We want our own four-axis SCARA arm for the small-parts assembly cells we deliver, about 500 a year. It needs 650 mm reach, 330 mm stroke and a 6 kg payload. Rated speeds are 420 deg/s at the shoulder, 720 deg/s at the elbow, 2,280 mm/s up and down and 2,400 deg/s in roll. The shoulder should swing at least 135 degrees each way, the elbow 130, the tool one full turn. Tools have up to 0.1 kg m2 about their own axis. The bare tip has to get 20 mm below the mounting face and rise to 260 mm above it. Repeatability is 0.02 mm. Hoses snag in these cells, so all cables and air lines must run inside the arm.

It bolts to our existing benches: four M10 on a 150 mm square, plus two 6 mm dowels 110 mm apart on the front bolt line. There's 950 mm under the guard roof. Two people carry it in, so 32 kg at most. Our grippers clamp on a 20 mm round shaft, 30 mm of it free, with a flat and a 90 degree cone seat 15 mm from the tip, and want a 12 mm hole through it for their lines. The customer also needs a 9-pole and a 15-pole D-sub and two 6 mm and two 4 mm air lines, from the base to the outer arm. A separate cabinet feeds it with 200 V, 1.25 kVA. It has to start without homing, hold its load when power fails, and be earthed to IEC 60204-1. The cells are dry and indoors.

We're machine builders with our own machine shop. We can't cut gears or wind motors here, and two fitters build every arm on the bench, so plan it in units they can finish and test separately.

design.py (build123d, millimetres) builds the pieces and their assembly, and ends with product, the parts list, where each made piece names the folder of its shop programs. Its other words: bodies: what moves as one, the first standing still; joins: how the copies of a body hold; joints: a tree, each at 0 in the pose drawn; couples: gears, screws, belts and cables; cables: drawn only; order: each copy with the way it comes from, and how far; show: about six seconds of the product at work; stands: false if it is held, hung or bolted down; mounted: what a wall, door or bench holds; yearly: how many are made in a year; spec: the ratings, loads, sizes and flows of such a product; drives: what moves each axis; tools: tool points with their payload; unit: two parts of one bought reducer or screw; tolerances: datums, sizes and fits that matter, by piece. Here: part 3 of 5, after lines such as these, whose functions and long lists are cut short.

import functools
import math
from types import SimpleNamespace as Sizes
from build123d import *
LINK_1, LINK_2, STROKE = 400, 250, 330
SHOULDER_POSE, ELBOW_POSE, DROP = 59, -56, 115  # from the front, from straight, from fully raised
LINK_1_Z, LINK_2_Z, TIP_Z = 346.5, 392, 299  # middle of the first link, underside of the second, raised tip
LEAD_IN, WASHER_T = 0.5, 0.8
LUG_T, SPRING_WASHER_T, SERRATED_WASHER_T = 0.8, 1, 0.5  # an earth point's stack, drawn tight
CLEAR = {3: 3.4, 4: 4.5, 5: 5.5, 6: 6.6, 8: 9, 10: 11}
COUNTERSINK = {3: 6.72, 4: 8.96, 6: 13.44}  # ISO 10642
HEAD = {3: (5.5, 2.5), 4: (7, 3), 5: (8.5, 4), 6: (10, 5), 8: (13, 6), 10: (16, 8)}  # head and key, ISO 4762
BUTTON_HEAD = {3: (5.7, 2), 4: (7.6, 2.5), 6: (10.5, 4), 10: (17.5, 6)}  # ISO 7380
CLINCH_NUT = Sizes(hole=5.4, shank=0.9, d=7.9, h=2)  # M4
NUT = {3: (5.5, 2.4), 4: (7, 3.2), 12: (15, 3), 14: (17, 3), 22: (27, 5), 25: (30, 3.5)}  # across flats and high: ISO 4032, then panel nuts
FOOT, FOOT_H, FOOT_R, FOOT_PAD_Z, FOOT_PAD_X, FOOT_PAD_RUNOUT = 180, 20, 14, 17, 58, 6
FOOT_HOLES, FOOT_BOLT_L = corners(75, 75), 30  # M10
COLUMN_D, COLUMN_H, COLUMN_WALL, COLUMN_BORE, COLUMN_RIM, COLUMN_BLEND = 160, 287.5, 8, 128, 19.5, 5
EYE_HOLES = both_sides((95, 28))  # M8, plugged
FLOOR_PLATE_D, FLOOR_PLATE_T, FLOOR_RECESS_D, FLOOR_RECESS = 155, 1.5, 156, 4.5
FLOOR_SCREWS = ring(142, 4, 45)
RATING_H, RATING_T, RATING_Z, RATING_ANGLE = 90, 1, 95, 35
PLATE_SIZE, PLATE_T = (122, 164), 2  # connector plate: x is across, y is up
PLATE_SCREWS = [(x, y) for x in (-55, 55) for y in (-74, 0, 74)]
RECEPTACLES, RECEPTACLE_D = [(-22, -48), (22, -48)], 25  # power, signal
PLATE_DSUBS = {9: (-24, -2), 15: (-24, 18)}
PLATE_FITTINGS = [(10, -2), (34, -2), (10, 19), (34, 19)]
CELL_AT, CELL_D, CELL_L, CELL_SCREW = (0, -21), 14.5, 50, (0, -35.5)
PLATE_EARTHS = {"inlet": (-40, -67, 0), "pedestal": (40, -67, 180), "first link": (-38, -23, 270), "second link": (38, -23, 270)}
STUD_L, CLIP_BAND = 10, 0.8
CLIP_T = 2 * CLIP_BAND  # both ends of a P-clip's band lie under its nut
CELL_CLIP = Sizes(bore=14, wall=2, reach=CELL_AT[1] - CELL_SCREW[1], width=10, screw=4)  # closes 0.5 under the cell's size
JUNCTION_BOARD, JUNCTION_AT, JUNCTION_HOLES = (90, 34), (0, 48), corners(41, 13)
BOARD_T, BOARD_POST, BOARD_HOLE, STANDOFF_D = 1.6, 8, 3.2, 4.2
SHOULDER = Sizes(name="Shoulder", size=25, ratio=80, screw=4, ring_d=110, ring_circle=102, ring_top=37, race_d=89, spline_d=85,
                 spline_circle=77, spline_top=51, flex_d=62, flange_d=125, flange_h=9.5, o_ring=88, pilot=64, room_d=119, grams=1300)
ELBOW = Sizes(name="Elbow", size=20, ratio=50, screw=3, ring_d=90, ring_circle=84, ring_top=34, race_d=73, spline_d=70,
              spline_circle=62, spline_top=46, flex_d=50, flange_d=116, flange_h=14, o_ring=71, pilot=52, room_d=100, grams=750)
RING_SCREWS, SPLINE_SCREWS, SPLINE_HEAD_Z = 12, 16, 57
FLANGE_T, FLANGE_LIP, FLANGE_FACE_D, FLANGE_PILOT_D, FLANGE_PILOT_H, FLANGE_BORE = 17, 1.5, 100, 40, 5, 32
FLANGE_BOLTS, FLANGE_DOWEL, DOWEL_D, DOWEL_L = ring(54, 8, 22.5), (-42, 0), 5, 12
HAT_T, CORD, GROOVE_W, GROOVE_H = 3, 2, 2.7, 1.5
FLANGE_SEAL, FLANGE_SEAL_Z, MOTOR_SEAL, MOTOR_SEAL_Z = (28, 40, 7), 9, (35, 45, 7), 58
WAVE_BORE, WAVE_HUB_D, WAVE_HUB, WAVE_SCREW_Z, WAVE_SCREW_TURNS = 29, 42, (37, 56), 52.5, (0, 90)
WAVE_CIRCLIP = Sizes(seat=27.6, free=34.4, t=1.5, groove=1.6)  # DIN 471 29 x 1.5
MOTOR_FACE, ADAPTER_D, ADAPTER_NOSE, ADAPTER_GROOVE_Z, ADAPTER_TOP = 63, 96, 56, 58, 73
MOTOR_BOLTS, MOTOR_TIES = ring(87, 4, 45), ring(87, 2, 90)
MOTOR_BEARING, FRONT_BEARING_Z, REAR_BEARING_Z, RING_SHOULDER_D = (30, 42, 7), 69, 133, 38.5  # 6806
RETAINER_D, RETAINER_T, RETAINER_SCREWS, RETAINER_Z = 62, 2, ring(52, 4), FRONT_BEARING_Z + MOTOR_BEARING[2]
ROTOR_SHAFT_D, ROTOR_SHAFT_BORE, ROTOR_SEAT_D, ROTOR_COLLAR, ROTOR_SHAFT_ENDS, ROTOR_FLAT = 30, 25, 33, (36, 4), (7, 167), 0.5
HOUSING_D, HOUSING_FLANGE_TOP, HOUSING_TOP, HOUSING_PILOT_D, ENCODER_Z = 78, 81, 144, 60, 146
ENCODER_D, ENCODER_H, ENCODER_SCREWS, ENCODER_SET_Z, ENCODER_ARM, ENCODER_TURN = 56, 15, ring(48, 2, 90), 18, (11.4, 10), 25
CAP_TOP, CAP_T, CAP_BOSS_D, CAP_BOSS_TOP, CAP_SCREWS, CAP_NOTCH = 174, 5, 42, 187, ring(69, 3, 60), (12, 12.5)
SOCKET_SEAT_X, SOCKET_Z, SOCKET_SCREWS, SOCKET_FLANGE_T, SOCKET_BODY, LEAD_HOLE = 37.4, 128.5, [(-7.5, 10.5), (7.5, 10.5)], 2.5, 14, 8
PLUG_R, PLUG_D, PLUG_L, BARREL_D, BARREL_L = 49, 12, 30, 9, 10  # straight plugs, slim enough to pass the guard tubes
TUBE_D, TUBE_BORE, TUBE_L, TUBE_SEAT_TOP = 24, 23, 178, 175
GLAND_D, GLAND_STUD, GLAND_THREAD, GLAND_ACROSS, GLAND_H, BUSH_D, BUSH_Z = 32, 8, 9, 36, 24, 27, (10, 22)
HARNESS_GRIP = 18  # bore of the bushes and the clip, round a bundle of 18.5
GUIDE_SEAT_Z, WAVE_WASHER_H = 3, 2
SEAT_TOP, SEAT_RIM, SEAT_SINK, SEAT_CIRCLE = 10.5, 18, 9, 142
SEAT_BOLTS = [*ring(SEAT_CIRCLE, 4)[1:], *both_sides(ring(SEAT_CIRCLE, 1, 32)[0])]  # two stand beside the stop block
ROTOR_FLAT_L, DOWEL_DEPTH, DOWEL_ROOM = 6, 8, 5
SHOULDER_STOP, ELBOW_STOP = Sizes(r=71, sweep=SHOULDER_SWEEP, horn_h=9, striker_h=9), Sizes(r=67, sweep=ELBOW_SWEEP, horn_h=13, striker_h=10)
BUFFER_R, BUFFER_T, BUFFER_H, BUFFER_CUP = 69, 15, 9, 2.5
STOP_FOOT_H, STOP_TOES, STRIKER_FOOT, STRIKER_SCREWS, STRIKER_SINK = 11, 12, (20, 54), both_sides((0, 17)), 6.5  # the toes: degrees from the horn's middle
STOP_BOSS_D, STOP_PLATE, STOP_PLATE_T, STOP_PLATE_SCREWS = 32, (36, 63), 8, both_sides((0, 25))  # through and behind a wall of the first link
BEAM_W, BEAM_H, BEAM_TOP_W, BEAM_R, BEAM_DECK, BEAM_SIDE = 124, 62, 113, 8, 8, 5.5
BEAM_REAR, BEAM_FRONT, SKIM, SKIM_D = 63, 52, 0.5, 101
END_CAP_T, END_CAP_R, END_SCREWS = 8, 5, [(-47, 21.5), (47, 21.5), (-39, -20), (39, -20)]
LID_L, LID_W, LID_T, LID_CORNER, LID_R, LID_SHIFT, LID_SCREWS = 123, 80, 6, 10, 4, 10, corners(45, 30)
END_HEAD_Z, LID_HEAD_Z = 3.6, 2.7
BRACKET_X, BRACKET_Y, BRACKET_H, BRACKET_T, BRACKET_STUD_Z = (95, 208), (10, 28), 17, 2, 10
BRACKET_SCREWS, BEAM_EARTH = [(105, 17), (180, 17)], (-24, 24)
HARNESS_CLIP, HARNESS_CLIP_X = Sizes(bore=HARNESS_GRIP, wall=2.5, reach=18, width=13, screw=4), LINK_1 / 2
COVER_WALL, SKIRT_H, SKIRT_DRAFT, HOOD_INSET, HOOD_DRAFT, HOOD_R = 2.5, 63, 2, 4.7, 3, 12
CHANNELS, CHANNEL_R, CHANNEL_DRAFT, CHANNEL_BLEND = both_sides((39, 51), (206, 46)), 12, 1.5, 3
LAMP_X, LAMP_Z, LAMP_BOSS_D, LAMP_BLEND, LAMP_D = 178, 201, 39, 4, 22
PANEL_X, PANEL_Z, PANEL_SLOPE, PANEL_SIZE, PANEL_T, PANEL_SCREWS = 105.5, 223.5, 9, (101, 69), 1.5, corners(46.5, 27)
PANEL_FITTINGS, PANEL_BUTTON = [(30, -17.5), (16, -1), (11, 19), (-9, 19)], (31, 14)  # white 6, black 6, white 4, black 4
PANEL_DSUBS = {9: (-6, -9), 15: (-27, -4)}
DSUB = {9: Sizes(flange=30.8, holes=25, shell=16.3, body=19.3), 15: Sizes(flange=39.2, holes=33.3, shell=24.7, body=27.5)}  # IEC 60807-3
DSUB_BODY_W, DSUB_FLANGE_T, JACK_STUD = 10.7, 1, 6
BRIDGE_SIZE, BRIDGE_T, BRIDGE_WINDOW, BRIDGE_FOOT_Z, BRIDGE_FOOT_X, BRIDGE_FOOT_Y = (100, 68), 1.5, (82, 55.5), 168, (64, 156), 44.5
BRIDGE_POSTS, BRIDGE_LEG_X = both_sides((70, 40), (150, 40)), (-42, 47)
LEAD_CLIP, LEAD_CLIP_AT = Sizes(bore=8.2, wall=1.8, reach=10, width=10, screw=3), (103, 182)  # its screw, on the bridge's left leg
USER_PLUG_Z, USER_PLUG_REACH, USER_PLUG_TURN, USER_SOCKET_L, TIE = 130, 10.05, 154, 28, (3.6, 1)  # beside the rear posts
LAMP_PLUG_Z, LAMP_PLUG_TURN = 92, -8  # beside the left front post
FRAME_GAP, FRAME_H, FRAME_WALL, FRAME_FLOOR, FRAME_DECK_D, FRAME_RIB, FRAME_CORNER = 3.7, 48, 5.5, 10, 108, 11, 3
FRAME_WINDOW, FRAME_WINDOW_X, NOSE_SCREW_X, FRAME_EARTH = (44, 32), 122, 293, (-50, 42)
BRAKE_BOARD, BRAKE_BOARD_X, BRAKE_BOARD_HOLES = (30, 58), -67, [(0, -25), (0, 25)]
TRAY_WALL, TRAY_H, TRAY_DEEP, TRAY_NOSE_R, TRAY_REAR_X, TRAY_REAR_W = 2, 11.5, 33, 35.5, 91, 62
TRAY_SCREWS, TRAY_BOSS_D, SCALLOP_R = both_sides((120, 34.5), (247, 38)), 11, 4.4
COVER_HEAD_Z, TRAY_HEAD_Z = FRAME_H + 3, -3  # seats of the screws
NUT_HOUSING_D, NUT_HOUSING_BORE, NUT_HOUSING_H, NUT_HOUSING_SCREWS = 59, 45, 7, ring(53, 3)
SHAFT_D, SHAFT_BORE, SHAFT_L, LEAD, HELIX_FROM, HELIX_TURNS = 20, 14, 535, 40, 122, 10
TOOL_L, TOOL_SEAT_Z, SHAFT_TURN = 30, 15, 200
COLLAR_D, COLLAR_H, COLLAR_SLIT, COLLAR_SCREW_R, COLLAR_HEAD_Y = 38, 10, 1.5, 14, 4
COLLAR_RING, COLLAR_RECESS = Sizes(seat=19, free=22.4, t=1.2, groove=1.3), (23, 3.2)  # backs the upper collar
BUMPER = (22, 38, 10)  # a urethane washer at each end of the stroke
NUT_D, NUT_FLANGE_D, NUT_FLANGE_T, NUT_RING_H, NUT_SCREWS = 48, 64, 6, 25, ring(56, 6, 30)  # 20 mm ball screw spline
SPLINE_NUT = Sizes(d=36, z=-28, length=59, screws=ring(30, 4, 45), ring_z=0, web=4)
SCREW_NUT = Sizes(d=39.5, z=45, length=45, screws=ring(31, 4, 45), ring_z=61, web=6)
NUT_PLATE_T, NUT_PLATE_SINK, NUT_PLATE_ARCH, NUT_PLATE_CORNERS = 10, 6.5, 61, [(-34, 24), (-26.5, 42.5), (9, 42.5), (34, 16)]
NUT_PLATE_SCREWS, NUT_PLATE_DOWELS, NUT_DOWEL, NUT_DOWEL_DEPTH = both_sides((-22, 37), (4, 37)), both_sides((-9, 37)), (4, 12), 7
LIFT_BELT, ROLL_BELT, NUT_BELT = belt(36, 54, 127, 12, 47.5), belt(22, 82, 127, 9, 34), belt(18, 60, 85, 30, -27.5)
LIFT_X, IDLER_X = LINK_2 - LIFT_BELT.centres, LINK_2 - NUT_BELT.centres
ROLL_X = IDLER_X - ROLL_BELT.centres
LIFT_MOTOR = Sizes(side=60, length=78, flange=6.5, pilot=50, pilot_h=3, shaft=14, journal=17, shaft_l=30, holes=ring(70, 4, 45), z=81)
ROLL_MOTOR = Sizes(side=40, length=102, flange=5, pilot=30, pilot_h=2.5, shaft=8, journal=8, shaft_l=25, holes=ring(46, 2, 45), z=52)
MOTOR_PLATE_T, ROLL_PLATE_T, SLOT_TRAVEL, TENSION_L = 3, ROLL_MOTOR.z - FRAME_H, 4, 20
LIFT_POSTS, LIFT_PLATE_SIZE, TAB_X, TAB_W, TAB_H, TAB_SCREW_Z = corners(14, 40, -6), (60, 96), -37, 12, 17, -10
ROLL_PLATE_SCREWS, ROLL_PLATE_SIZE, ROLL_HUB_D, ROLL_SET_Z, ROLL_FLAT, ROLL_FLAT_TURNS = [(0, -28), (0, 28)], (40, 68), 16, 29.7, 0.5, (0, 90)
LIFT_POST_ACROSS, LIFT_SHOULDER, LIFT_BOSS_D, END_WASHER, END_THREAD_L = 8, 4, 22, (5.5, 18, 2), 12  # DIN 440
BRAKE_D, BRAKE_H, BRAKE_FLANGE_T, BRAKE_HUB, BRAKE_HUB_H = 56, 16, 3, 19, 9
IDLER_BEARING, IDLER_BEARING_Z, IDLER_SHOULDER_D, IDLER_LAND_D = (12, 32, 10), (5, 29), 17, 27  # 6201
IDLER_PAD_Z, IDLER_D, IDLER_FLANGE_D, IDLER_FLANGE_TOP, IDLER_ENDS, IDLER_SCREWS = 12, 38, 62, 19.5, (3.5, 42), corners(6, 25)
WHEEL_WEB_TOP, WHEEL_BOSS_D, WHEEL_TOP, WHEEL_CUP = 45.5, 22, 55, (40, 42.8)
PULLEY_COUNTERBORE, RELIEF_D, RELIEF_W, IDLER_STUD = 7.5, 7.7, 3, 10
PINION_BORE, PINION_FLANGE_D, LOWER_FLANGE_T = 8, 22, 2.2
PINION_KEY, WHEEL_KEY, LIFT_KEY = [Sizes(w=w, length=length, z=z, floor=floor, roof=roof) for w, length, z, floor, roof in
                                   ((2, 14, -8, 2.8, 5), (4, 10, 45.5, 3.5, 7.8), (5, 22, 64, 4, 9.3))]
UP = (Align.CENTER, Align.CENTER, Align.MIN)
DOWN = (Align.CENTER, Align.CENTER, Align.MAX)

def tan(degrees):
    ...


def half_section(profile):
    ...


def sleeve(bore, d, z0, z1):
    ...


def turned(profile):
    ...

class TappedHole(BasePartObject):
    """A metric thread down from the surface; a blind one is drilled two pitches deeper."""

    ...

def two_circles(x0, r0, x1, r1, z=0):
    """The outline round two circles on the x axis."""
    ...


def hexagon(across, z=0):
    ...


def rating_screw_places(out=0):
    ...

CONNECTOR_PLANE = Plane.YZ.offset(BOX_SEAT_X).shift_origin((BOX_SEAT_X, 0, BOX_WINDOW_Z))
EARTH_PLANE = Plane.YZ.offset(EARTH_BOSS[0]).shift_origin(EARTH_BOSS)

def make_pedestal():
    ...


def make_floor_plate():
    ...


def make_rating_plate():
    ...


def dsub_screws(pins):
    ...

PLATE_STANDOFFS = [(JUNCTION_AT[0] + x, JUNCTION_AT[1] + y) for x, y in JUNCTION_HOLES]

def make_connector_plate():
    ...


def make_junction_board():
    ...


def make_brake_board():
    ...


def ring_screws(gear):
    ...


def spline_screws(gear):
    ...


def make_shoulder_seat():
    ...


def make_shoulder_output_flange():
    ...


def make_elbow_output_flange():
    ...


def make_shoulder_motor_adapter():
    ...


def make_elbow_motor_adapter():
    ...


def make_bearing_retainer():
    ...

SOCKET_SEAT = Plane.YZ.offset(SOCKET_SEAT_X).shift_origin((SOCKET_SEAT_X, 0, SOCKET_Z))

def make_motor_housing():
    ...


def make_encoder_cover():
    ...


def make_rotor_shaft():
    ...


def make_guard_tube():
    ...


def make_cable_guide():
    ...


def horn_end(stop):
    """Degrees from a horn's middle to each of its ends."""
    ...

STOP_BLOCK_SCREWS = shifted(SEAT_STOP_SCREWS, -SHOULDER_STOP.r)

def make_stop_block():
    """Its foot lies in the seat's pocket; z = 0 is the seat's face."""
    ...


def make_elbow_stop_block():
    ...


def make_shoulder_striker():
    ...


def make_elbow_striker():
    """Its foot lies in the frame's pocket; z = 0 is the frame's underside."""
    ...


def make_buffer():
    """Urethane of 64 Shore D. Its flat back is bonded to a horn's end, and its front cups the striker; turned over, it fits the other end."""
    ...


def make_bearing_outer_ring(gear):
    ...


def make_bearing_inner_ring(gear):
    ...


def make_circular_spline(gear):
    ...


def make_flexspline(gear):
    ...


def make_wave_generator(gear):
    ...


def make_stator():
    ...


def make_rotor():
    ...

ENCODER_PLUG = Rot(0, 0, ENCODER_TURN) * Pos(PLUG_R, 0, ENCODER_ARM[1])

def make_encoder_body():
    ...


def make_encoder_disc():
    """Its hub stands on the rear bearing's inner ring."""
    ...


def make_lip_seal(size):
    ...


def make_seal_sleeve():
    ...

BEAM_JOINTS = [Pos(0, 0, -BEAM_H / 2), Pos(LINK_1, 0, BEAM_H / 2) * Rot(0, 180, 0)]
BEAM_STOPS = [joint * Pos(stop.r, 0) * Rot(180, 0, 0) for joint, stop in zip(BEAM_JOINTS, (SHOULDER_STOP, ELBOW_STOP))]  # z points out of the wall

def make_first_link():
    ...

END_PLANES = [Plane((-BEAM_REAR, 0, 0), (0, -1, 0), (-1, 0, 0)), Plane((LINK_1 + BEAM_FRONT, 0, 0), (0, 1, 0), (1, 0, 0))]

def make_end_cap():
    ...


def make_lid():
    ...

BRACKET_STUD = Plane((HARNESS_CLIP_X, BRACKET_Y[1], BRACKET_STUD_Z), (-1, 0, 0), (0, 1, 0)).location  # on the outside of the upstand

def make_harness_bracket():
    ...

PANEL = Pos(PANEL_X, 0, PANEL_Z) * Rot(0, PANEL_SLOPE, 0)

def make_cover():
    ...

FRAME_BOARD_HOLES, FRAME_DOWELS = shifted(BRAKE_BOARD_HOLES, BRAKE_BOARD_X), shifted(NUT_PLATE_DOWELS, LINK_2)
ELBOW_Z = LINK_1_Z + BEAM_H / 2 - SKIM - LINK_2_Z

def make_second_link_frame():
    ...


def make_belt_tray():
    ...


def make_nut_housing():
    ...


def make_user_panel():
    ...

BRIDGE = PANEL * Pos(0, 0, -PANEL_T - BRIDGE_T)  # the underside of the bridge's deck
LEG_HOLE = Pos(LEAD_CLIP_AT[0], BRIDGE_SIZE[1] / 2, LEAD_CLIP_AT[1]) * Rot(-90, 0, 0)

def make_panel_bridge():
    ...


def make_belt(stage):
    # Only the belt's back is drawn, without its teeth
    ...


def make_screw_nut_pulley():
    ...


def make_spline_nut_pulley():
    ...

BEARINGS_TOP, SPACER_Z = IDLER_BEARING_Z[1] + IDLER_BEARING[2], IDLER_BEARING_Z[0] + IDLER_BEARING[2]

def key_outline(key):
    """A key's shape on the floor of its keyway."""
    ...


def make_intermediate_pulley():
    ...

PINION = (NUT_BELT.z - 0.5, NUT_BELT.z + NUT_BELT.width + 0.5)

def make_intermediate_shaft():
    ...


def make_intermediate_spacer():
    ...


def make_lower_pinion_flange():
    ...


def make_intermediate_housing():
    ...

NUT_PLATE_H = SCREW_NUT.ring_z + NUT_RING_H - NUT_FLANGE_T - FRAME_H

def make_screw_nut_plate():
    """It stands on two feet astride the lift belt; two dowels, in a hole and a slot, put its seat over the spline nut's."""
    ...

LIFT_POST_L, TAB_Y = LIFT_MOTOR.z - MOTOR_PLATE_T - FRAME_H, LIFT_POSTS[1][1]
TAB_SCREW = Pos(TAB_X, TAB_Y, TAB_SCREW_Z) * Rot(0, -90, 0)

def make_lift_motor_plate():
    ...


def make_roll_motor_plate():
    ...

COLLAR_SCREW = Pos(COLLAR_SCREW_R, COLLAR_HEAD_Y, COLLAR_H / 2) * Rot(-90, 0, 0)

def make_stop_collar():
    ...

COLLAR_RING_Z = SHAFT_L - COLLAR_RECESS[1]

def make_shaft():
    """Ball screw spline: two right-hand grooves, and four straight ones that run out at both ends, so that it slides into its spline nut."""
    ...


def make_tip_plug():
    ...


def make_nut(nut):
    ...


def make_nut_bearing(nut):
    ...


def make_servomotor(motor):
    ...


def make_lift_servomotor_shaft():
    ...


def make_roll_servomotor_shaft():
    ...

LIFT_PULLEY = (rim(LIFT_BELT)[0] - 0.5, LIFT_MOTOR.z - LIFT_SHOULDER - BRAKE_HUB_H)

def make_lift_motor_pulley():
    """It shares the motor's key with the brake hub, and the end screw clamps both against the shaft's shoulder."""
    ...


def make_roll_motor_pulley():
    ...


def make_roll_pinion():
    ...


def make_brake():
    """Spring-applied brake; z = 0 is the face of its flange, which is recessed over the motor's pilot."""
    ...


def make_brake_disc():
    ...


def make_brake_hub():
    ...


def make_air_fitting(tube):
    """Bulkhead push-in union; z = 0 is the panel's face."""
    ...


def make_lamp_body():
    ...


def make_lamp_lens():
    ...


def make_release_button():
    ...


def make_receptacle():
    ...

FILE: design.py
def make_dsub(pins):
    size = DSUB[pins]
    with BuildPart() as socket:
        with BuildSketch():
            RectangleRounded(size.flange, 12.5, 1)
            with Locations(*dsub_screws(pins)):
                Circle(1.6, mode=Mode.SUBTRACT)
        extrude(amount=DSUB_FLANGE_T)
        with BuildSketch() as shell:
            Trapezoid(size.shell, 8, 80)
            fillet(shell.vertices(), 2)
        extrude(amount=7)
        with BuildSketch():
            RectangleRounded(size.body, DSUB_BODY_W, 2.5)
        extrude(amount=-10)
    return socket.part


def make_standoff(size, across, length, stud, tapped):
    """A hexagon spacer with a stud below and a thread above."""
    with BuildPart() as standoff:
        extrude(hexagon(across), length)
        Cylinder(size / 2, stud, align=DOWN)
        with Locations((0, 0, length)):
            TappedHole(size, tapped, blind=False)
    return standoff.part


MOTOR_PLUG = Pos(PLUG_R, 0, SOCKET_Z + SOCKET_BODY / 2)


def make_motor_socket():
    """An angled socket on a flange; the leads are crimped to its contacts outside the motor."""
    with BuildPart() as socket:
        with BuildSketch(SOCKET_SEAT):
            with Locations((0, 3.5)):
                RectangleRounded(22, 22, 2)
            with Locations(*SOCKET_SCREWS):
                Circle(CLEAR[3] / 2, mode=Mode.SUBTRACT)
        extrude(amount=SOCKET_FLANGE_T)
        with BuildSketch(SOCKET_SEAT):
            RectangleRounded(SOCKET_BODY, SOCKET_BODY, 1)
        extrude(amount=PLUG_R + SOCKET_BODY / 2 - SOCKET_SEAT_X)
        with Locations(MOTOR_PLUG):
            Cylinder(BARREL_D / 2, BARREL_L, align=UP)
    return socket.part


def make_plug():
    return turned([(BARREL_D, 0), (PLUG_D, 0, LEAD_IN), (PLUG_D, PLUG_L - 8), (PLUG_D - 4, PLUG_L), (0, PLUG_L), (0, BARREL_L), (BARREL_D, BARREL_L)])


def make_line_socket():
    return turned([(0, -USER_SOCKET_L), (PLUG_D - 4, -USER_SOCKET_L), (PLUG_D, 8 - USER_SOCKET_L), (PLUG_D, 0), (BARREL_D, 0), (BARREL_D, BARREL_L), (0, BARREL_L)])


def make_cable_tie():
    """Round a bridge post and the socket beside it."""
    (width, t), post, socket = TIE, USER_PLUG_REACH - PLUG_D / 2, PLUG_D / 2
    with BuildPart() as tie:
        extrude(two_circles(0, post + t, USER_PLUG_REACH, socket + t), width, dir=(0, 0, 1))
        extrude(two_circles(0, post, USER_PLUG_REACH, socket), width, dir=(0, 0, 1), mode=Mode.SUBTRACT)
    return tie.part


def make_gland():
    """Body and cap nut; z = 0 is the face that it stands on."""
    low, high = BUSH_Z
    bore = [(TUBE_BORE, -GLAND_STUD), (TUBE_BORE, low), (BUSH_D, low), (BUSH_D, high), (TUBE_BORE, high), (TUBE_BORE, GLAND_H)]
    with BuildPart() as gland:
        revolve(half_section([(0, -GLAND_STUD), (GLAND_D, -GLAND_STUD, LEAD_IN), (GLAND_D, GLAND_H, 1), (0, GLAND_H)]), Axis.Z)
        for z, height in ((0, 5), (low - 2, high - low)):
            extrude(hexagon(GLAND_ACROSS, z), height)
        revolve(half_section([(0, -GLAND_STUD), *bore, (0, GLAND_H)]), Axis.Z, mode=Mode.SUBTRACT)
    return gland.part


def clip_middle(clip):
    return Pos(0, clip.reach, clip.bore / 2 + clip.wall)


def make_p_clip(clip):
    """The band of a P-clip whose loop lies along x, drawn shut."""
    middle = clip_middle(clip).position
    with BuildPart() as band:
        with BuildSketch(Plane.YZ):
            with Locations((-4.5, 0)):
                Rectangle(clip.reach + 4.5, CLIP_T, align=Align.MIN)
            with Locations((middle.Y, middle.Z)):
                Circle(middle.Z)
                Circle(middle.Z - CLIP_BAND, mode=Mode.SUBTRACT)
        extrude(amount=clip.width / 2, both=True)
        Hole(CLEAR[clip.screw] / 2, CLIP_T)
    return band.part


def make_clip_liner(clip):
    middle = clip_middle(clip).position
    with BuildPart() as liner:
        with BuildSketch(Plane.YZ):
            with Locations((middle.Y, middle.Z)):
                Circle(middle.Z - CLIP_BAND)
                Circle(clip.bore / 2, mode=Mode.SUBTRACT)
        extrude(amount=clip.width / 2, both=True)
    return liner.part


def make_earth_lug():
    with BuildPart() as lug:
        Cylinder(4, LUG_T, align=UP)
        with Locations((6, 0, 0)):
            Box(8, 4, LUG_T, align=UP)
        with Locations((9, 0, 0)):
            Box(6, 4, 4, align=UP)
        Hole(2.15)
    return lug.part


def make_key(key):
    with BuildPart() as piece:
        extrude(key_outline(key), key.w, dir=(1, 0, 0))
    return piece.part


def make_circlip(size):
    # Circlips are drawn without their lugs
    with BuildPart() as clip:
        revolve(half_section(sleeve(*sorted((size.seat, size.free)), 0, size.t)), Axis.Z, 320)
    return clip.part


def make_dowel(d, length):
    return turned([(0, 0), (d, 0, d / 10), (d, length, d / 10), (0, length)])


def bearing_rings(size, split_d, balls=0):
    """Inner and outer ring; the balls, if given, are drawn as a ridge on the inner one."""
    bore, d, width = size
    track = [(split_d, 0), (split_d, 1.5), (split_d + balls, width / 2), (split_d, width - 1.5), (split_d, width)] if balls else [(split_d, 0), (split_d, width)]
    return turned([(bore, 0, 0.3), *track, (bore, width, 0.3)]), turned([(d, 0, 0.3), *[(v + 0.02, z) for v, z in track], (d, width, 0.3)])


def o_ring(bore):
    return Torus(bore / 2 + CORD / 2, CORD / 2)


def screw(profile, key, top, depth):
    with BuildPart() as piece:
        revolve(half_section(profile), Axis.Z)
        extrude(hexagon(key, top), -depth, mode=Mode.SUBTRACT)
    return piece.part


@functools.cache
def cap_screw(d, length):
    head, key = HEAD[d]
    return screw([(0, -length), (d, -length, 0.4), (d, 0), (head, 0), (head, d, d / 10), (0, d)], key, d, d / 2)


@functools.cache
def button_screw(d, length):
    head, key = BUTTON_HEAD[d]
    return screw([(0, -length), (d, -length, 0.4), (d, 0), (head, 0), (head, 0.1 * d), (1.5 * d, 0.35 * d), (0.85 * d, 0.55 * d), (0, 0.55 * d)], key, 0.55 * d, 0.35 * d)


@functools.cache
def set_screw(d, length):
    return screw([(0, -length), (d, -length, 0.4), (d, 0), (0, 0)], d / 2, 0, length * 0.4)


@functools.cache
def countersunk_screw(d, length):
    return screw([(0, -length), (d, -length, 0.3), (d, -0.62 * d), (COUNTERSINK[d], 0), (0, 0)], BUTTON_HEAD[d][1], 0, 0.4 * d)


def hex_bolt(d, length, across, height):
    with BuildPart() as bolt:
        extrude(hexagon(across), height)
        Cylinder(d / 2, length, align=DOWN)
    return bolt.part


def hex_nut(d, across, height):
    with BuildPart() as nut:
        extrude(hexagon(across), height)
        Hole(d / 2)
    return nut.part


def make_clinch_nut():
    nut = CLINCH_NUT
    return turned([(4, -nut.shank), (nut.hole, -nut.shank), (nut.hole, 0), (nut.d, 0), (nut.d, nut.h), (4, nut.h)])


def make_lock_nut():
    """M10 with a nylon ring."""
    with BuildPart() as nut:
        extrude(hexagon(16), 8.4)
        Cylinder(7.5, 11.4, align=UP)
        Hole(IDLER_STUD / 2)
    return nut.part


# ================================================================ places
BENCH = Pos(0, 0, FOOT_BOLT_L - FOOT_PAD_Z)  # the mounting face; the foot bolts reach down into the bench

AT_LINK_1 = BENCH * Pos(0, 0, LINK_1_Z) * Rot(0, 0, 180 + SHOULDER_POSE)
AT_LINK_2 = AT_LINK_1 * Pos(LINK_1, 0, LINK_2_Z - LINK_1_Z) * Rot(0, 0, ELBOW_POSE)
FLIP, HALF_TURN, RADIAL = Rot(180, 0, 0), Rot(0, 0, 180), Rot(0, 90, 0)
GEARS = [SHOULDER, ELBOW]
JOINTS = [AT_LINK_1 * joint for joint in BEAM_JOINTS]
OUTPUTS = [joint * Pos(0, 0, SKIM) * FLIP for joint in JOINTS]
MOTORS = [BENCH * Pos(0, 0, LINK_1_Z - BEAM_H / 2 + SKIM) * FLIP, AT_LINK_2 * Pos(0, 0, ELBOW_Z) * HALF_TURN]
STOPS = [BENCH * Pos(SHOULDER_STOP.r, 0, COLUMN_H + SEAT_RIM), AT_LINK_1 * BEAM_STOPS[1]]
STRIKERS = [AT_LINK_1 * BEAM_STOPS[0], AT_LINK_2 * Pos(ELBOW_STOP.r, 0) * FLIP]
BUFFERS = [place * Pos(-stop.r, 0, stop.horn_h - BUFFER_H / 2) * way_up * Rot(0, 0, horn_end(stop)) * Pos(stop.r, 0, -BUFFER_H / 2)
           for place, stop in zip(STOPS, (SHOULDER_STOP, ELBOW_STOP)) for way_up in (Pos(), FLIP)]
PLUGS = [[motor * MOTOR_PLUG, motor * Pos(0, 0, ENCODER_Z) * ENCODER_PLUG] for motor in MOTORS]
LIDS = [joint * Pos(LID_SHIFT, 0, BEAM_H) for joint in JOINTS]
ENDS = [AT_LINK_1 * end.location for end in END_PLANES]
AT_BRACKET = JOINTS[0] * Pos(0, 0, BEAM_DECK)
AT_HARNESS_CLIP = AT_BRACKET * BRACKET_STUD
AT_PLATE = BENCH * CONNECTOR_PLANE.location
PLATE_FACE, PLATE_BACK = AT_PLATE * Pos(0, 0, PLATE_T), AT_PLATE * Rot(0, 180, 0)
AT_JUNCTION = AT_PLATE * Pos(*JUNCTION_AT, -BOARD_POST) * Rot(0, 180, 0)
AT_CLIP = PLATE_BACK * Pos(-CELL_SCREW[0], CELL_SCREW[1])
PLATE_LUGS = {wire: AT_PLATE * Pos(x, y) * Rot(0, 0, turn) * FLIP for wire, (x, y, turn) in PLATE_EARTHS.items()}
AT_CELL = AT_CLIP * clip_middle(CELL_CLIP) * Pos(-CELL_L / 2, 0) * RADIAL
AT_PANEL, AT_LAMP = AT_LINK_2 * PANEL, AT_LINK_2 * Pos(LAMP_X, 0, LAMP_Z)
AT_BRAKE_BOARD = AT_LINK_2 * Pos(BRAKE_BOARD_X, 0, FRAME_H + BOARD_POST)
EARTH_SEATS = [BENCH * EARTH_PLANE.location, JOINTS[0] * Pos(*BEAM_EARTH, BEAM_DECK), AT_LINK_2 * Pos(*FRAME_EARTH, FRAME_H)]  # masked from the paint
PEDESTAL_LUG, BEAM_LUG, FRAME_LUG = SCREWED_LUGS = [seat * Pos(0, 0, SERRATED_WASHER_T) * HALF_TURN for seat in EARTH_SEATS]
LUGS, OVER_LUG = [*SCREWED_LUGS, *PLATE_LUGS.values()], Pos(0, 0, LUG_T + SPRING_WASHER_T)
AT_NOSE, AT_IDLER, AT_LIFT, AT_ROLL = [AT_LINK_2 * Pos(x, 0) for x in (LINK_2, IDLER_X, LIFT_X, ROLL_X)]
LIFT_CASE, ROLL_CASE = AT_LIFT * Pos(0, 0, LIFT_MOTOR.z), AT_ROLL * Pos(0, 0, ROLL_MOTOR.z) * HALF_TURN
AT_BRAKE = AT_LIFT * Pos(0, 0, LIFT_MOTOR.z - MOTOR_PLATE_T)
AT_LEAD_CLIP = AT_LINK_2 * LEG_HOLE * Pos(0, 0, -BRIDGE_T) * FLIP
USER_TIES = {pins: AT_LINK_2 * Pos(x, y, USER_PLUG_Z) * Rot(0, 0, -math.copysign(USER_PLUG_TURN, y)) for pins, (x, y) in zip(DSUB, BRIDGE_POSTS)}
USER_PLUGS = {pins: place * Pos(USER_PLUG_REACH, 0) for pins, place in USER_TIES.items()}
LAMP_TIE = AT_LINK_2 * Pos(*BRIDGE_POSTS[3], LAMP_PLUG_Z) * Rot(0, 0, LAMP_PLUG_TURN)
LAMP_PLUG = LAMP_TIE * Pos(USER_PLUG_REACH, 0)
AT_TAB = AT_BRAKE * TAB_SCREW
AT_SHAFT = AT_NOSE * Pos(0, 0, TIP_Z - DROP - LINK_2_Z) * Rot(0, 0, SHAFT_TURN)
COLLARS = [AT_SHAFT * Rot(0, 0, 70) * place for place in (Pos(0, 0, TOOL_L + COLLAR_H) * FLIP, Pos(0, 0, SHAFT_L - COLLAR_H))]
FITTINGS = [[face * Pos(*place) for face, place in pair] for pair in zip([(AT_PANEL, p) for p in PANEL_FITTINGS], [(PLATE_FACE, p) for p in PLATE_FITTINGS])]
DSUBS = {pins: [AT_PANEL * Pos(*PANEL_DSUBS[pins]) * Rot(0, 0, 90), PLATE_FACE * Pos(*PLATE_DSUBS[pins])] for pins in (9, 15)}
AT_BUTTON, AT_RECEPTACLES = AT_PANEL * Pos(*PANEL_BUTTON), [PLATE_FACE * Pos(*place) for place in RECEPTACLES]
BACKS = [Pos(0, 0, -t) * FLIP for t in (PANEL_T, PLATE_T)]  # the far face of the user panel, of the connector plate
NUT_TOPS = [nut.ring_z + NUT_RING_H for nut in (SPLINE_NUT, SCREW_NUT)]


def on(place, points, z=0):
    return [place * Pos(x, y, z) for x, y in points]


def under(place, points, z=0):
    return [spot * FLIP for spot in on(place, points, z)]


if __name__ == "__main__":
    housing, encoder_cover, rotor_shaft, guard_tube, cable_guide = make_motor_housing(), make_encoder_cover(), make_rotor_shaft(), make_guard_tube(), make_cable_guide()
    stator, rotor, encoder, encoder_disc, retainer = make_stator(), make_rotor(), make_encoder_body(), make_encoder_disc(), make_bearing_retainer()
    flange_seal, motor_seal, seal_sleeve, wave_circlip = make_lip_seal(FLANGE_SEAL), make_lip_seal(MOTOR_SEAL), make_seal_sleeve(), make_circlip(WAVE_CIRCLIP)
    motor_inner, motor_outer = bearing_rings(MOTOR_BEARING, 34.2, 4)
    idler_inner, idler_outer = bearing_rings(IDLER_BEARING, 18.4)
    wave_spring, gland, bush = turned(sleeve(36, 41.5, 0, WAVE_WASHER_H)), make_gland(), turned(sleeve(HARNESS_GRIP, BUSH_D, *BUSH_Z))
    socket, line_socket, plug, tie = make_motor_socket(), make_line_socket(), make_plug(), make_cable_tie()
    dowel, nut_dowel, washer = make_dowel(DOWEL_D, DOWEL_L), make_dowel(*NUT_DOWEL), turned(sleeve(4.3, 9, 0, WASHER_T))
    buffer, bumper, end_cap, lid = make_buffer(), turned(sleeve(*BUMPER[:2], 0, BUMPER[2])), make_end_cap(), make_lid()
    lift_post, collar, lug = make_standoff(4, LIFT_POST_ACROSS, LIFT_POST_L, 8, 10), make_stop_collar(), make_earth_lug()
    fitting, dsub, receptacle = {tube: make_air_fitting(tube) for tube in (4, 6)}, {pins: make_dsub(pins) for pins in DSUB}, make_receptacle()
    jack_screw, board_spacer, clinch = make_standoff(3, 4.8, 5, JACK_STUD, 4), make_standoff(3, 5.5, BOARD_POST, 6, 6), turned(sleeve(3, STANDOFF_D, 0, PLATE_T + BOARD_POST))
    bridge_post, foot_bolt = make_standoff(4, 7, BRIDGE_FOOT_Z - FRAME_H, 8, 10), button_screw(10, FOOT_BOLT_L)
    stud, nut = turned(sleeve(0, 4, 0, STUD_L)), {d: hex_nut(d, *size) for d, size in NUT.items()}
    spring_washer, serrated_washer = turned(sleeve(4.3, 9, 0, SPRING_WASHER_T)), turned(sleeve(4.3, 8, 0, SERRATED_WASHER_T))
    clinch_nut = make_clinch_nut()
    assembly = Compound(children=[
        BENCH * make_pedestal(),  # Pedestal-1
        BENCH * Pos(0, 0, FLOOR_RECESS - FLOOR_PLATE_T) * make_floor_plate(),  # Floor plate-1
        *[p * button_screw(4, 8) for p in under(BENCH, FLOOR_SCREWS, FLOOR_RECESS - FLOOR_PLATE_T)],  # Floor plate screw
        *[p * foot_bolt for p in on(BENCH, FOOT_HOLES, FOOT_PAD_Z)],  # Foot bolt
        *[p * set_screw(8, 8) for p in on(BENCH, EYE_HOLES, COLUMN_H)],  # Eye hole plug
        BENCH * Pos(0, 0, RATING_Z) * make_rating_plate(),  # Rating plate-1
        *[BENCH * p * button_screw(3, 6) for p in rating_screw_places(RATING_T)],  # Rating plate screw
        AT_PLATE * make_connector_plate(),  # Connector plate-1
        *[p * button_screw(4, 8) for p in on(PLATE_FACE, PLATE_SCREWS)],  # Connector plate screw
        AT_RECEPTACLES[0] * receptacle,  # Power receptacle-1
        AT_RECEPTACLES[1] * receptacle,  # Signal receptacle-1
        *[p * BACKS[1] * nut[RECEPTACLE_D] for p in AT_RECEPTACLES],  # Receptacle nut
        *[p * clinch for p in under(PLATE_FACE, PLATE_STANDOFFS)],  # Clinch standoff
        AT_JUNCTION * make_junction_board(),  # Junction board-1
        *[p * button_screw(3, 6) for p in on(AT_JUNCTION, JUNCTION_HOLES, BOARD_T)],  # Junction board screw
        AT_CLIP * make_p_clip(CELL_CLIP),  # Cell clip-1
        AT_CLIP * make_clip_liner(CELL_CLIP),  # Cell clip liner-1
        AT_CELL * turned(sleeve(0, CELL_D, 0, CELL_L)),  # Backup cell-1
        AT_CLIP * Pos(0, 0, -PLATE_T) * stud,  # Cell clip stud-1
        AT_CLIP * Pos(0, 0, CLIP_T) * nut[4],  # Cell clip nut-1
        *[p * lug for p in LUGS],  # Earth lug
        *[p * Pos(0, 0, LUG_T) * spring_washer for p in LUGS],  # Earth spring washer
        *[p * serrated_washer for p in EARTH_SEATS],  # Earth serrated washer
        *[p * Pos(0, 0, -PLATE_T) * stud for p in PLATE_LUGS.values()],  # Earth stud
        *[p * OVER_LUG * nut[4] for p in PLATE_LUGS.values()],  # Earth nut
        *[p * OVER_LUG * cap_screw(4, 10) for p in SCREWED_LUGS],  # Earth screw
        MOTORS[0] * make_shoulder_seat(),  # Shoulder seat-1
        *[p * cap_screw(8, 20) for p in under(MOTORS[0], SEAT_BOLTS, SEAT_TOP + SEAT_SINK)],  # Seat screw
        STOPS[0] * make_stop_block(),  # Stop block-1
        STOPS[1] * make_elbow_stop_block(),  # Elbow stop block-1
        *[p * buffer for p in BUFFERS],  # Buffer
        *[p * countersunk_screw(6, 16) for p in under(STOPS[0], STOP_BLOCK_SCREWS, -SEAT_RIM) + on(STOPS[1], STOP_PLATE_SCREWS)],  # Stop block screw
        STRIKERS[0] * make_shoulder_striker(),  # Shoulder striker-1
        *[p * countersunk_screw(6, 16) for p in on(STRIKERS[0], STOP_PLATE_SCREWS)],  # Shoulder striker screw
        STRIKERS[1] * make_elbow_striker(),  # Elbow striker-1
        *[p * cap_screw(6, 16) for p in on(STRIKERS[1], STRIKER_SCREWS, -STRIKER_SINK)],  # Elbow striker screw
        OUTPUTS[0] * make_shoulder_output_flange(),  # Shoulder output flange-1
        OUTPUTS[0] * Pos(0, 0, FLANGE_T - GROOVE_H / 2) * o_ring(SHOULDER.o_ring),  # Shoulder flange O-ring-1
        OUTPUTS[0] * make_flexspline(SHOULDER),  # Shoulder flexspline-1
        OUTPUTS[0] * make_bearing_outer_ring(SHOULDER),  # Shoulder crossed roller bearing outer ring-1
        MOTORS[0] * make_bearing_inner_ring(SHOULDER),  # Shoulder crossed roller bearing inner ring-1
        MOTORS[0] * make_circular_spline(SHOULDER),  # Shoulder circular spline-1
        MOTORS[0] * make_wave_generator(SHOULDER),  # Shoulder wave generator-1
        *[p * cap_screw(4, 25) for p in on(OUTPUTS[0], ring_screws(SHOULDER), SHOULDER.ring_top)],  # Shoulder ring screw
        *[p * cap_screw(4, 25) for p in on(MOTORS[0], spline_screws(SHOULDER), SPLINE_HEAD_Z)],  # Shoulder spline screw
        MOTORS[0] * make_shoulder_motor_adapter(),  # Shoulder motor adapter-1
        MOTORS[0] * Pos(0, 0, ADAPTER_GROOVE_Z + GROOVE_W / 2) * o_ring(SHOULDER.pilot - 2 * GROOVE_H),  # Shoulder adapter O-ring-1
        OUTPUTS[1] * make_elbow_output_flange(),  # Elbow output flange-1
        OUTPUTS[1] * Pos(0, 0, FLANGE_T - GROOVE_H / 2) * o_ring(ELBOW.o_ring),  # Elbow flange O-ring-1
        OUTPUTS[1] * make_flexspline(ELBOW),  # Elbow flexspline-1
        OUTPUTS[1] * make_bearing_outer_ring(ELBOW),  # Elbow crossed roller bearing outer ring-1
        MOTORS[1] * make_bearing_inner_ring(ELBOW),  # Elbow crossed roller bearing inner ring-1
        MOTORS[1] * make_circular_spline(ELBOW),  # Elbow circular spline-1
        MOTORS[1] * make_wave_generator(ELBOW),  # Elbow wave generator-1
        *[p * cap_screw(3, 25) for p in on(OUTPUTS[1], ring_screws(ELBOW), ELBOW.ring_top)],  # Elbow ring screw
        *[p * cap_screw(3, 30) for p in on(MOTORS[1], spline_screws(ELBOW), SPLINE_HEAD_Z)],  # Elbow spline screw
        MOTORS[1] * make_elbow_motor_adapter(),  # Elbow motor adapter-1
        MOTORS[1] * Pos(0, 0, ADAPTER_GROOVE_Z + GROOVE_W / 2) * o_ring(ELBOW.pilot - 2 * GROOVE_H),  # Elbow adapter O-ring-1
        *[p * Pos(0, 0, FLANGE_SEAL_Z) * flange_seal for p in OUTPUTS],  # Flange lip seal
        *[p * cable_guide for p in OUTPUTS],  # Cable guide
        *[p * Pos(*FLANGE_DOWEL, DOWEL_DEPTH - DOWEL_L) * dowel for p in OUTPUTS],  # Flange dowel
        *[p * cap_screw(6, 16) for joint in JOINTS for p in on(joint, FLANGE_BOLTS, BEAM_DECK)],  # Link screw
        *[p * Pos(0, 0, MOTOR_SEAL_Z + MOTOR_SEAL[2]) * FLIP * motor_seal for p in MOTORS],  # Motor lip seal
        *[p * seal_sleeve for p in MOTORS],  # Seal sleeve
        *[p * rotor_shaft for p in MOTORS],  # Rotor shaft
        *[p * rotor for p in MOTORS],  # Motor rotor
        *[p * stator for p in MOTORS],  # Motor stator
        *[p * Pos(0, 0, z) * motor_inner for p in MOTORS for z in (FRONT_BEARING_Z, REAR_BEARING_Z)],  # Motor bearing inner ring
        *[p * Pos(0, 0, z) * motor_outer for p in MOTORS for z in (FRONT_BEARING_Z, REAR_BEARING_Z)],  # Motor bearing outer ring
        *[p * Pos(0, 0, REAR_BEARING_Z + MOTOR_BEARING[2]) * wave_spring for p in MOTORS],  # Wave washer
        *[p * Pos(0, 0, RETAINER_Z) * retainer for p in MOTORS],  # Bearing retainer
        *[p * button_screw(3, 8) for motor in MOTORS for p in on(motor, RETAINER_SCREWS, RETAINER_Z + RETAINER_T)],  # Bearing retainer screw
        *[p * housing for p in MOTORS],  # Motor housing
        *[p * cap_screw(4, 16) for motor in MOTORS for p in on(motor, MOTOR_TIES, HOUSING_FLANGE_TOP)],  # Motor tie screw
        *[p * cap_screw(4, 25) for motor in MOTORS for p in on(motor, MOTOR_BOLTS, HOUSING_FLANGE_TOP)],  # Motor screw
        *[p * Rot(0, 0, turn) * Pos(WAVE_BORE / 2 - ROTOR_FLAT + 6, 0, WAVE_SCREW_Z) * RADIAL * set_screw(4, 6) for p in MOTORS for turn in WAVE_SCREW_TURNS],  # Wave generator set screw
        *[p * Pos(0, 0, WAVE_HUB[0] - WAVE_CIRCLIP.t) * wave_circlip for p in MOTORS],  # Wave generator circlip
        *[p * Pos(0, 0, ENCODER_Z) * encoder for p in MOTORS],  # Encoder
        *[p * Pos(0, 0, ENCODER_Z) * encoder_disc for p in MOTORS],  # Encoder disc
        *[p * cap_screw(3, 20) for motor in MOTORS for p in on(motor, ENCODER_SCREWS, ENCODER_Z + ENCODER_H)],  # Encoder screw
        *[p * Pos(ROTOR_SHAFT_D / 2 - ROTOR_FLAT + 3, 0, ENCODER_Z + ENCODER_SET_Z) * RADIAL * set_screw(3, 3) for p in MOTORS],  # Encoder set screw
        *[p * encoder_cover for p in MOTORS],  # Encoder cover
        *[p * cap_screw(3, 30) for motor in MOTORS for p in on(motor, CAP_SCREWS, CAP_TOP - CAP_T)],  # Encoder cover screw
        *[p * guard_tube for p in MOTORS],  # Guard tube
        *[p * Pos(0, 0, CAP_BOSS_TOP) * gland for p in MOTORS],  # Harness gland
        *[p * Pos(0, 0, CAP_BOSS_TOP) * bush for p in MOTORS],  # Harness bush
        *[p * socket for p in MOTORS],  # Motor socket
        *[p * button_screw(3, 8) for motor in MOTORS for p in on(motor * SOCKET_SEAT.location, SOCKET_SCREWS, SOCKET_FLANGE_T)],  # Motor socket screw
        *[places[0] * plug for places in PLUGS],  # Motor plug
        *[places[1] * plug for places in PLUGS],  # Encoder plug
        AT_LINK_1 * make_first_link(),  # First link-1
        *[p * end_cap for p in ENDS],  # End cap
        *[p * cap_screw(4, 12) for end in ENDS for p in on(end, END_SCREWS, END_HEAD_Z)],  # End cap screw
        *[p * lid for p in LIDS],  # Lid
        *[p * cap_screw(3, 8) for place in LIDS for p in on(place, LID_SCREWS, LID_HEAD_Z)],  # Lid screw
        AT_BRACKET * make_harness_bracket(),  # Harness bracket-1
        AT_HARNESS_CLIP * make_p_clip(HARNESS_CLIP),  # Harness clip-1
        AT_HARNESS_CLIP * make_clip_liner(HARNESS_CLIP),  # Harness clip liner-1
        AT_HARNESS_CLIP * Pos(0, 0, -BRACKET_T) * stud,  # Harness clip stud-1
        AT_HARNESS_CLIP * Pos(0, 0, CLIP_T) * nut[4],  # Harness clip nut-1
        *[p * clinch_nut for p in on(AT_BRACKET, BRACKET_SCREWS, BRACKET_T)],  # Harness bracket nut
        *[p * countersunk_screw(4, 16) for p in under(JOINTS[0], BRACKET_SCREWS)],  # Harness bracket screw
        AT_LINK_2 * make_second_link_frame(),  # Second link frame-1
        AT_LINK_2 * Pos(NOSE_SCREW_X, 0, -6) * FLIP * cap_screw(4, 12),  # Tool earth screw-1
        AT_LINK_2 * make_cover(),  # Cover-1
        *[p * cap_screw(4, 12) for p in on(AT_LINK_2, CHANNELS, COVER_HEAD_Z)],  # Cover screw
        AT_LINK_2 * make_belt_tray(),  # Belt tray-1
        *[p * cap_screw(3, 8) for p in under(AT_LINK_2, TRAY_SCREWS, TRAY_HEAD_Z)],  # Belt tray screw
        AT_NOSE * Pos(0, 0, -TRAY_DEEP) * make_nut_housing(),  # Nut housing-1
        *[p * button_screw(3, 6) for p in on(AT_NOSE, NUT_HOUSING_SCREWS, TRAY_WALL - TRAY_DEEP)],  # Nut housing screw
        AT_SHAFT * make_shaft(),  # Ball screw spline shaft-1
        AT_SHAFT * make_tip_plug(),  # Shaft plug-1
        *[p * collar for p in COLLARS],  # Stop collar
        *[p * COLLAR_SCREW * cap_screw(4, 12) for p in COLLARS],  # Stop collar screw
        AT_SHAFT * Pos(0, 0, COLLAR_RING_Z) * make_circlip(COLLAR_RING),  # Shaft retaining ring-1
        *[AT_NOSE * Pos(0, 0, z) * bumper for z in (SPLINE_NUT.z - SPLINE_NUT.web - BUMPER[2], SCREW_NUT.z + SCREW_NUT.length)],  # Lift bumper
        AT_NOSE * Rot(0, 0, SHAFT_TURN) * make_nut(SPLINE_NUT),  # Spline nut-1
        AT_NOSE * make_nut_bearing(SPLINE_NUT),  # Spline nut bearing-1
        AT_NOSE * Rot(0, 0, SHAFT_TURN) * make_spline_nut_pulley(),  # Spline nut pulley-1
        AT_NOSE * make_nut(SCREW_NUT),  # Ball screw nut-1
        AT_NOSE * make_nut_bearing(SCREW_NUT),  # Ball screw nut bearing-1
        AT_NOSE * make_screw_nut_pulley(),  # Screw nut pulley-1
        *[p * cap_screw(4, 16) for z in NUT_TOPS for p in on(AT_NOSE, NUT_SCREWS, z)],  # Nut flange screw
        *[p * countersunk_screw(4, 10) for p in under(AT_NOSE * Rot(0, 0, SHAFT_TURN), SPLINE_NUT.screws, SPLINE_NUT.z - SPLINE_NUT.web)],  # Spline pulley screw
        *[p * cap_screw(4, 12) for p in under(AT_NOSE, SCREW_NUT.screws, SCREW_NUT.z - SCREW_NUT.web)],  # Nut pulley screw
        AT_NOSE * Pos(0, 0, FRAME_H) * make_screw_nut_plate(),  # Screw nut plate-1
        *[p * nut_dowel for p in on(AT_NOSE, NUT_PLATE_DOWELS, FRAME_H - NUT_DOWEL_DEPTH)],  # Nut plate dowel
        *[p * cap_screw(4, 35) for p in on(AT_NOSE, NUT_PLATE_SCREWS, FRAME_H + NUT_PLATE_H - NUT_PLATE_SINK)],  # Nut plate screw
        AT_IDLER * make_intermediate_housing(),  # Intermediate housing-1
        *[p * washer for p in under(AT_IDLER, IDLER_SCREWS)],  # Intermediate housing washer
        *[p * cap_screw(4, 20) for p in under(AT_IDLER, IDLER_SCREWS, -WASHER_T)],  # Intermediate housing screw
        *[AT_IDLER * Pos(0, 0, z) * idler_inner for z in IDLER_BEARING_Z],  # Intermediate bearing inner ring
        *[AT_IDLER * Pos(0, 0, z) * idler_outer for z in IDLER_BEARING_Z],  # Intermediate bearing outer ring
        AT_IDLER * Pos(0, 0, SPACER_Z) * turned(sleeve(IDLER_LAND_D, IDLER_BEARING[1] - 0.5, 0, WAVE_WASHER_H)),  # Intermediate wave washer-1
        AT_IDLER * Pos(0, 0, SPACER_Z) * make_intermediate_spacer(),  # Intermediate spacer-1
        AT_IDLER * make_intermediate_shaft(),  # Intermediate shaft-1
        AT_IDLER * make_roll_pinion(),  # Roll pinion-1
        AT_IDLER * make_key(PINION_KEY),  # Pinion key-1
        AT_IDLER * make_lower_pinion_flange(),  # Lower pinion flange-1
        AT_IDLER * Pos(0, 0, PINION[0] - LOWER_FLANGE_T) * FLIP * countersunk_screw(3, 8),  # Pinion flange screw-1
        AT_IDLER * make_key(WHEEL_KEY),  # Key-1
        AT_IDLER * make_intermediate_pulley(),  # Intermediate pulley-1
        AT_IDLER * Pos(0, 0, WHEEL_TOP) * make_lock_nut(),  # Intermediate shaft nut-1
        AT_ROLL * Pos(0, 0, FRAME_H) * make_roll_motor_plate(),  # Roll motor plate-1
        *[p * washer for p in on(AT_ROLL, ROLL_PLATE_SCREWS, ROLL_MOTOR.z)],  # Roll plate washer
        *[p * cap_screw(4, 12) for p in on(AT_ROLL, ROLL_PLATE_SCREWS, ROLL_MOTOR.z + WASHER_T)],  # Roll plate screw

        ROLL_CASE * make_servomotor(ROLL_MOTOR),  # Roll servomotor-1
        AT_ROLL * Pos(0, 0, ROLL_MOTOR.z) * make_roll_servomotor_shaft(),  # Roll servomotor shaft-1
        *[p * cap_screw(4, 10) for p in on(ROLL_CASE, ROLL_MOTOR.holes, ROLL_MOTOR.flange)],  # Roll motor screw
        AT_ROLL * make_roll_motor_pulley(),  # Roll motor pulley-1
        *[AT_ROLL * Rot(0, 0, turn) * Pos(ROLL_MOTOR.shaft / 2 - ROLL_FLAT + 4, 0, ROLL_SET_Z) * RADIAL * set_screw(4, 4) for turn in ROLL_FLAT_TURNS],  # Roll pulley set screw
        AT_ROLL * Pos(0, 0, ROLL_BELT.z) * make_belt(ROLL_BELT),  # Roll motor belt-1
        AT_IDLER * Pos(0, 0, NUT_BELT.z) * make_belt(NUT_BELT),  # Spline nut belt-1
        AT_BRAKE * make_lift_motor_plate(),  # Lift motor plate-1
        *[p * Rot(0, 0, 30) * lift_post for p in on(AT_LIFT, LIFT_POSTS, FRAME_H)],  # Lift post
        *[p * washer for p in on(AT_LIFT, LIFT_POSTS, LIFT_MOTOR.z)],  # Lift plate washer
        *[p * cap_screw(4, 12) for p in on(AT_LIFT, LIFT_POSTS, LIFT_MOTOR.z + WASHER_T)],  # Lift plate screw
        AT_TAB * Pos(0, 0, TENSION_L - (LIFT_POSTS[0][0] - LIFT_POST_ACROSS / 2 - TAB_X)) * hex_bolt(4, TENSION_L, 7, 2.8),  # Tension screw-1
        AT_TAB * nut[4],  # Tension lock nut-1
        LIFT_CASE * make_servomotor(LIFT_MOTOR),  # Lift servomotor-1
        LIFT_CASE * make_lift_servomotor_shaft(),  # Lift servomotor shaft-1
        *[p * cap_screw(4, 20) for p in on(LIFT_CASE, LIFT_MOTOR.holes, LIFT_MOTOR.flange)],  # Lift motor screw
        *[p * nut[4] for p in under(AT_BRAKE, LIFT_MOTOR.holes, -BRAKE_FLANGE_T)],  # Lift motor nut
        AT_LIFT * make_lift_motor_pulley(),  # Lift motor pulley-1
        AT_LIFT * make_key(LIFT_KEY),  # Lift key-1
        AT_LIFT * Pos(0, 0, LIFT_PULLEY[0]) * FLIP * turned(sleeve(*END_WASHER[:2], 0, END_WASHER[2])),  # Lift pulley washer-1
        AT_LIFT * Pos(0, 0, LIFT_PULLEY[0] - END_WASHER[2]) * FLIP * cap_screw(5, 16),  # Lift pulley screw-1
        AT_LIFT * Pos(0, 0, LIFT_BELT.z) * make_belt(LIFT_BELT),  # Lift belt-1
        AT_BRAKE * make_brake(),  # Lift brake-1
        AT_BRAKE * make_brake_disc(),  # Lift brake disc-1
        AT_LIFT * Pos(0, 0, LIFT_PULLEY[1]) * make_brake_hub(),  # Brake hub-1
        *[p * board_spacer for p in on(AT_LINK_2, FRAME_BOARD_HOLES, FRAME_H)],  # Board spacer
        AT_BRAKE_BOARD * make_brake_board(),  # Brake board-1
        *[p * button_screw(3, 6) for p in on(AT_BRAKE_BOARD, BRAKE_BOARD_HOLES, BOARD_T)],  # Brake board screw
        *[p * bridge_post for p in on(AT_LINK_2, BRIDGE_POSTS, FRAME_H)],  # Bridge post
        AT_LINK_2 * make_panel_bridge(),  # Panel bridge-1
        *[p * cap_screw(4, 8) for p in on(AT_LINK_2, BRIDGE_POSTS, BRIDGE_FOOT_Z + BRIDGE_T)],  # Bridge screw
        AT_LEAD_CLIP * make_p_clip(LEAD_CLIP),  # Lead clip-1
        AT_LEAD_CLIP * make_clip_liner(LEAD_CLIP),  # Lead clip liner-1
        AT_LINK_2 * LEG_HOLE * button_screw(3, 8),  # Lead clip screw-1
        AT_LEAD_CLIP * Pos(0, 0, CLIP_T) * nut[3],  # Lead clip nut-1
        *[p * line_socket for p in USER_PLUGS.values()],  # User line socket
        *[p * plug for p in USER_PLUGS.values()],  # User line plug
        LAMP_PLUG * line_socket,  # Lamp line socket-1
        LAMP_PLUG * plug,  # Lamp plug-1
        *[p * Pos(0, 0, -10) * tie for p in (*USER_TIES.values(), LAMP_TIE)],  # Cable tie
        AT_PANEL * Pos(0, 0, -PANEL_T) * make_user_panel(),  # User panel-1
        *[p * cap_screw(3, 6) for p in on(AT_PANEL, PANEL_SCREWS)],  # User panel screw
        *[p * nut[3] for p in under(AT_LINK_2 * BRIDGE, PANEL_SCREWS)],  # User panel nut
        *[p * fitting[6] for p in FITTINGS[0]],  # White air fitting 6
        *[p * fitting[6] for p in FITTINGS[1]],  # Black air fitting 6
        *[p * fitting[4] for p in FITTINGS[2]],  # White air fitting 4
        *[p * fitting[4] for p in FITTINGS[3]],  # Black air fitting 4
        *[p * behind * nut[14] for pair in FITTINGS[:2] for p, behind in zip(pair, BACKS)],  # Panel nut M14
        *[p * behind * nut[12] for pair in [*FITTINGS[2:], [AT_BUTTON]] for p, behind in zip(pair, BACKS)],  # Panel nut M12
        *[p * dsub[9] for p in DSUBS[9]],  # User socket 9
        *[p * dsub[15] for p in DSUBS[15]],  # User socket 15
        *[p * jack_screw for side in (0, 1) for pins in DSUB for p in on(DSUBS[pins][side], dsub_screws(pins), DSUB_FLANGE_T)],  # Jack screw
        *[p * Rot(0, 0, 90) * nut[3] for side in (0, 1) for pins in DSUB for p in on(DSUBS[pins][side] * BACKS[side], dsub_screws(pins))],  # Jack screw nut
        AT_BUTTON * make_release_button(),  # Brake release button-1
        AT_LAMP * make_lamp_body(),  # Lamp-1
        AT_LAMP * make_lamp_lens(),  # Lamp lens-1
        AT_LAMP * Pos(0, 0, -COVER_WALL) * FLIP * nut[LAMP_D],  # Lamp nut-1
    ])


# ================================================================ cables
def spot(place, x=0, y=0, z=0):
    return (place * Pos(x, y, z)).position


def numbers(vector):
    return [round(v, 3) for v in vector]


def way(place, x=0, y=0, z=1):
    return numbers(spot(place, x, y, z) - place.position)


def cable(d, finish, points):
    """A cable along (body, point) corners, each rounded; a third value is that corner's radius or, in a coil, the cable's heading."""
    through = []
    for k, (body, point, *given) in enumerate(points):
        if given and isinstance(given[0], Vector):
            ends = [(point, given[0])]
        else:
            before, after = point - points[max(k - 1, 0)][1], points[min(k + 1, len(points) - 1)][1] - point
            ways = [v.normalized() for v in (before, after) if v.length > 0]
            reach = (given[0] if given else 3.3 * d) * tan(ways[0].get_angle(ways[-1]) / 2)
            ends = [(point - ways[0] * reach, ways[0]), (point + ways[1] * reach, ways[1])] if reach > 1 else [(point, ways[0])]
        through += [[body, numbers(p), numbers(v)] for p, v in ends if not through or math.dist(p, through[-1][1]) > 0.1]
    return {"d": d, "finish": finish, "through": through}


def in_base(*points):
    return [("base", p if isinstance(p, Vector) else spot(BENCH, *p)) for p in points]


def in_link_1(*points):
    return [("first link", p if isinstance(p, Vector) else spot(AT_LINK_1, *p)) for p in points]


def in_link_2(*points):
    return [("second link", p if isinstance(p, Vector) else spot(AT_LINK_2, *p)) for p in points]


def at_height(point, z):
    return Vector(point.X, point.Y, z)


GLAND_TOP = CAP_BOSS_TOP + GLAND_H
IN_CLIP = (AT_LINK_1.inverse() * AT_HARNESS_CLIP * clip_middle(HARNESS_CLIP)).position
# The bundle's middle as (x, y, z, radius) corners. From the elbow it makes one loose turn in the first link, so that each joint twists 600 mm of it.
LINK_TURN = [(LINK_1, 0, BEAM_H), (LINK_1, 0, -9, 30), (312, -28, 3, 60), (280, -33, 13, 60), (120, -33, 13, 35), (120, IN_CLIP.Y, IN_CLIP.Z, 35),
             (280, IN_CLIP.Y, IN_CLIP.Z, 35), (280, -33, -6, 35), (95, -33, -6, 100), (0, 0, 9, 30), (0, 0, -BEAM_H)]
# Under the shoulder's gland it lies in a service loop, which lets the connector plate come 200 mm off its seat.
SERVICE_LOOP = [(0, 0, COLUMN_H), (0, 0, 35, 25), (0, 50, 35, 25), (-50, 50, 35, 25), (-50, -44, 35, 35), (20, -44, 35)]


def beside(middle, place, off):
    """A line that starts so far off the bundle's middle and follows it untwisted: its (point, radius) corners, and how far off it ends."""
    points, corners = [spot(place, *corner[:3]) for corner in middle], []
    for before, point, after, (*_, radius) in zip(points, points[1:], points[2:], middle[1:]):
        come, go = (point - before).normalized(), (after - point).normalized()
        mitre, inward = off.dot(go) / (1 + come.dot(go)), (go - come * come.dot(go)).normalized()
        corners.append((point + off - come * mitre, radius - off.dot(inward)))
        off = off - (come + go) * mitre
    return corners, off


def to_elbow(name, start):
    """A line from start on the connector plate, round the service loop, up the shoulder's guard tube and round the first link."""
    turn, in_shoulder = beside(LINK_TURN, AT_LINK_1, spot(AT_LINK_1, *BUNDLE[name]) - AT_LINK_1.position)
    loop, in_box = beside(SERVICE_LOOP, BENCH, in_shoulder)
    return [*in_base(start, start - (14, 0, 0), spot(BENCH, *SERVICE_LOOP[-1]) + in_box), *(("base", *corner) for corner in reversed(loop)),
            *in_base(spot(MOTORS[0], z=GLAND_TOP) + in_shoulder), *(("first link", *corner) for corner in reversed(turn))]
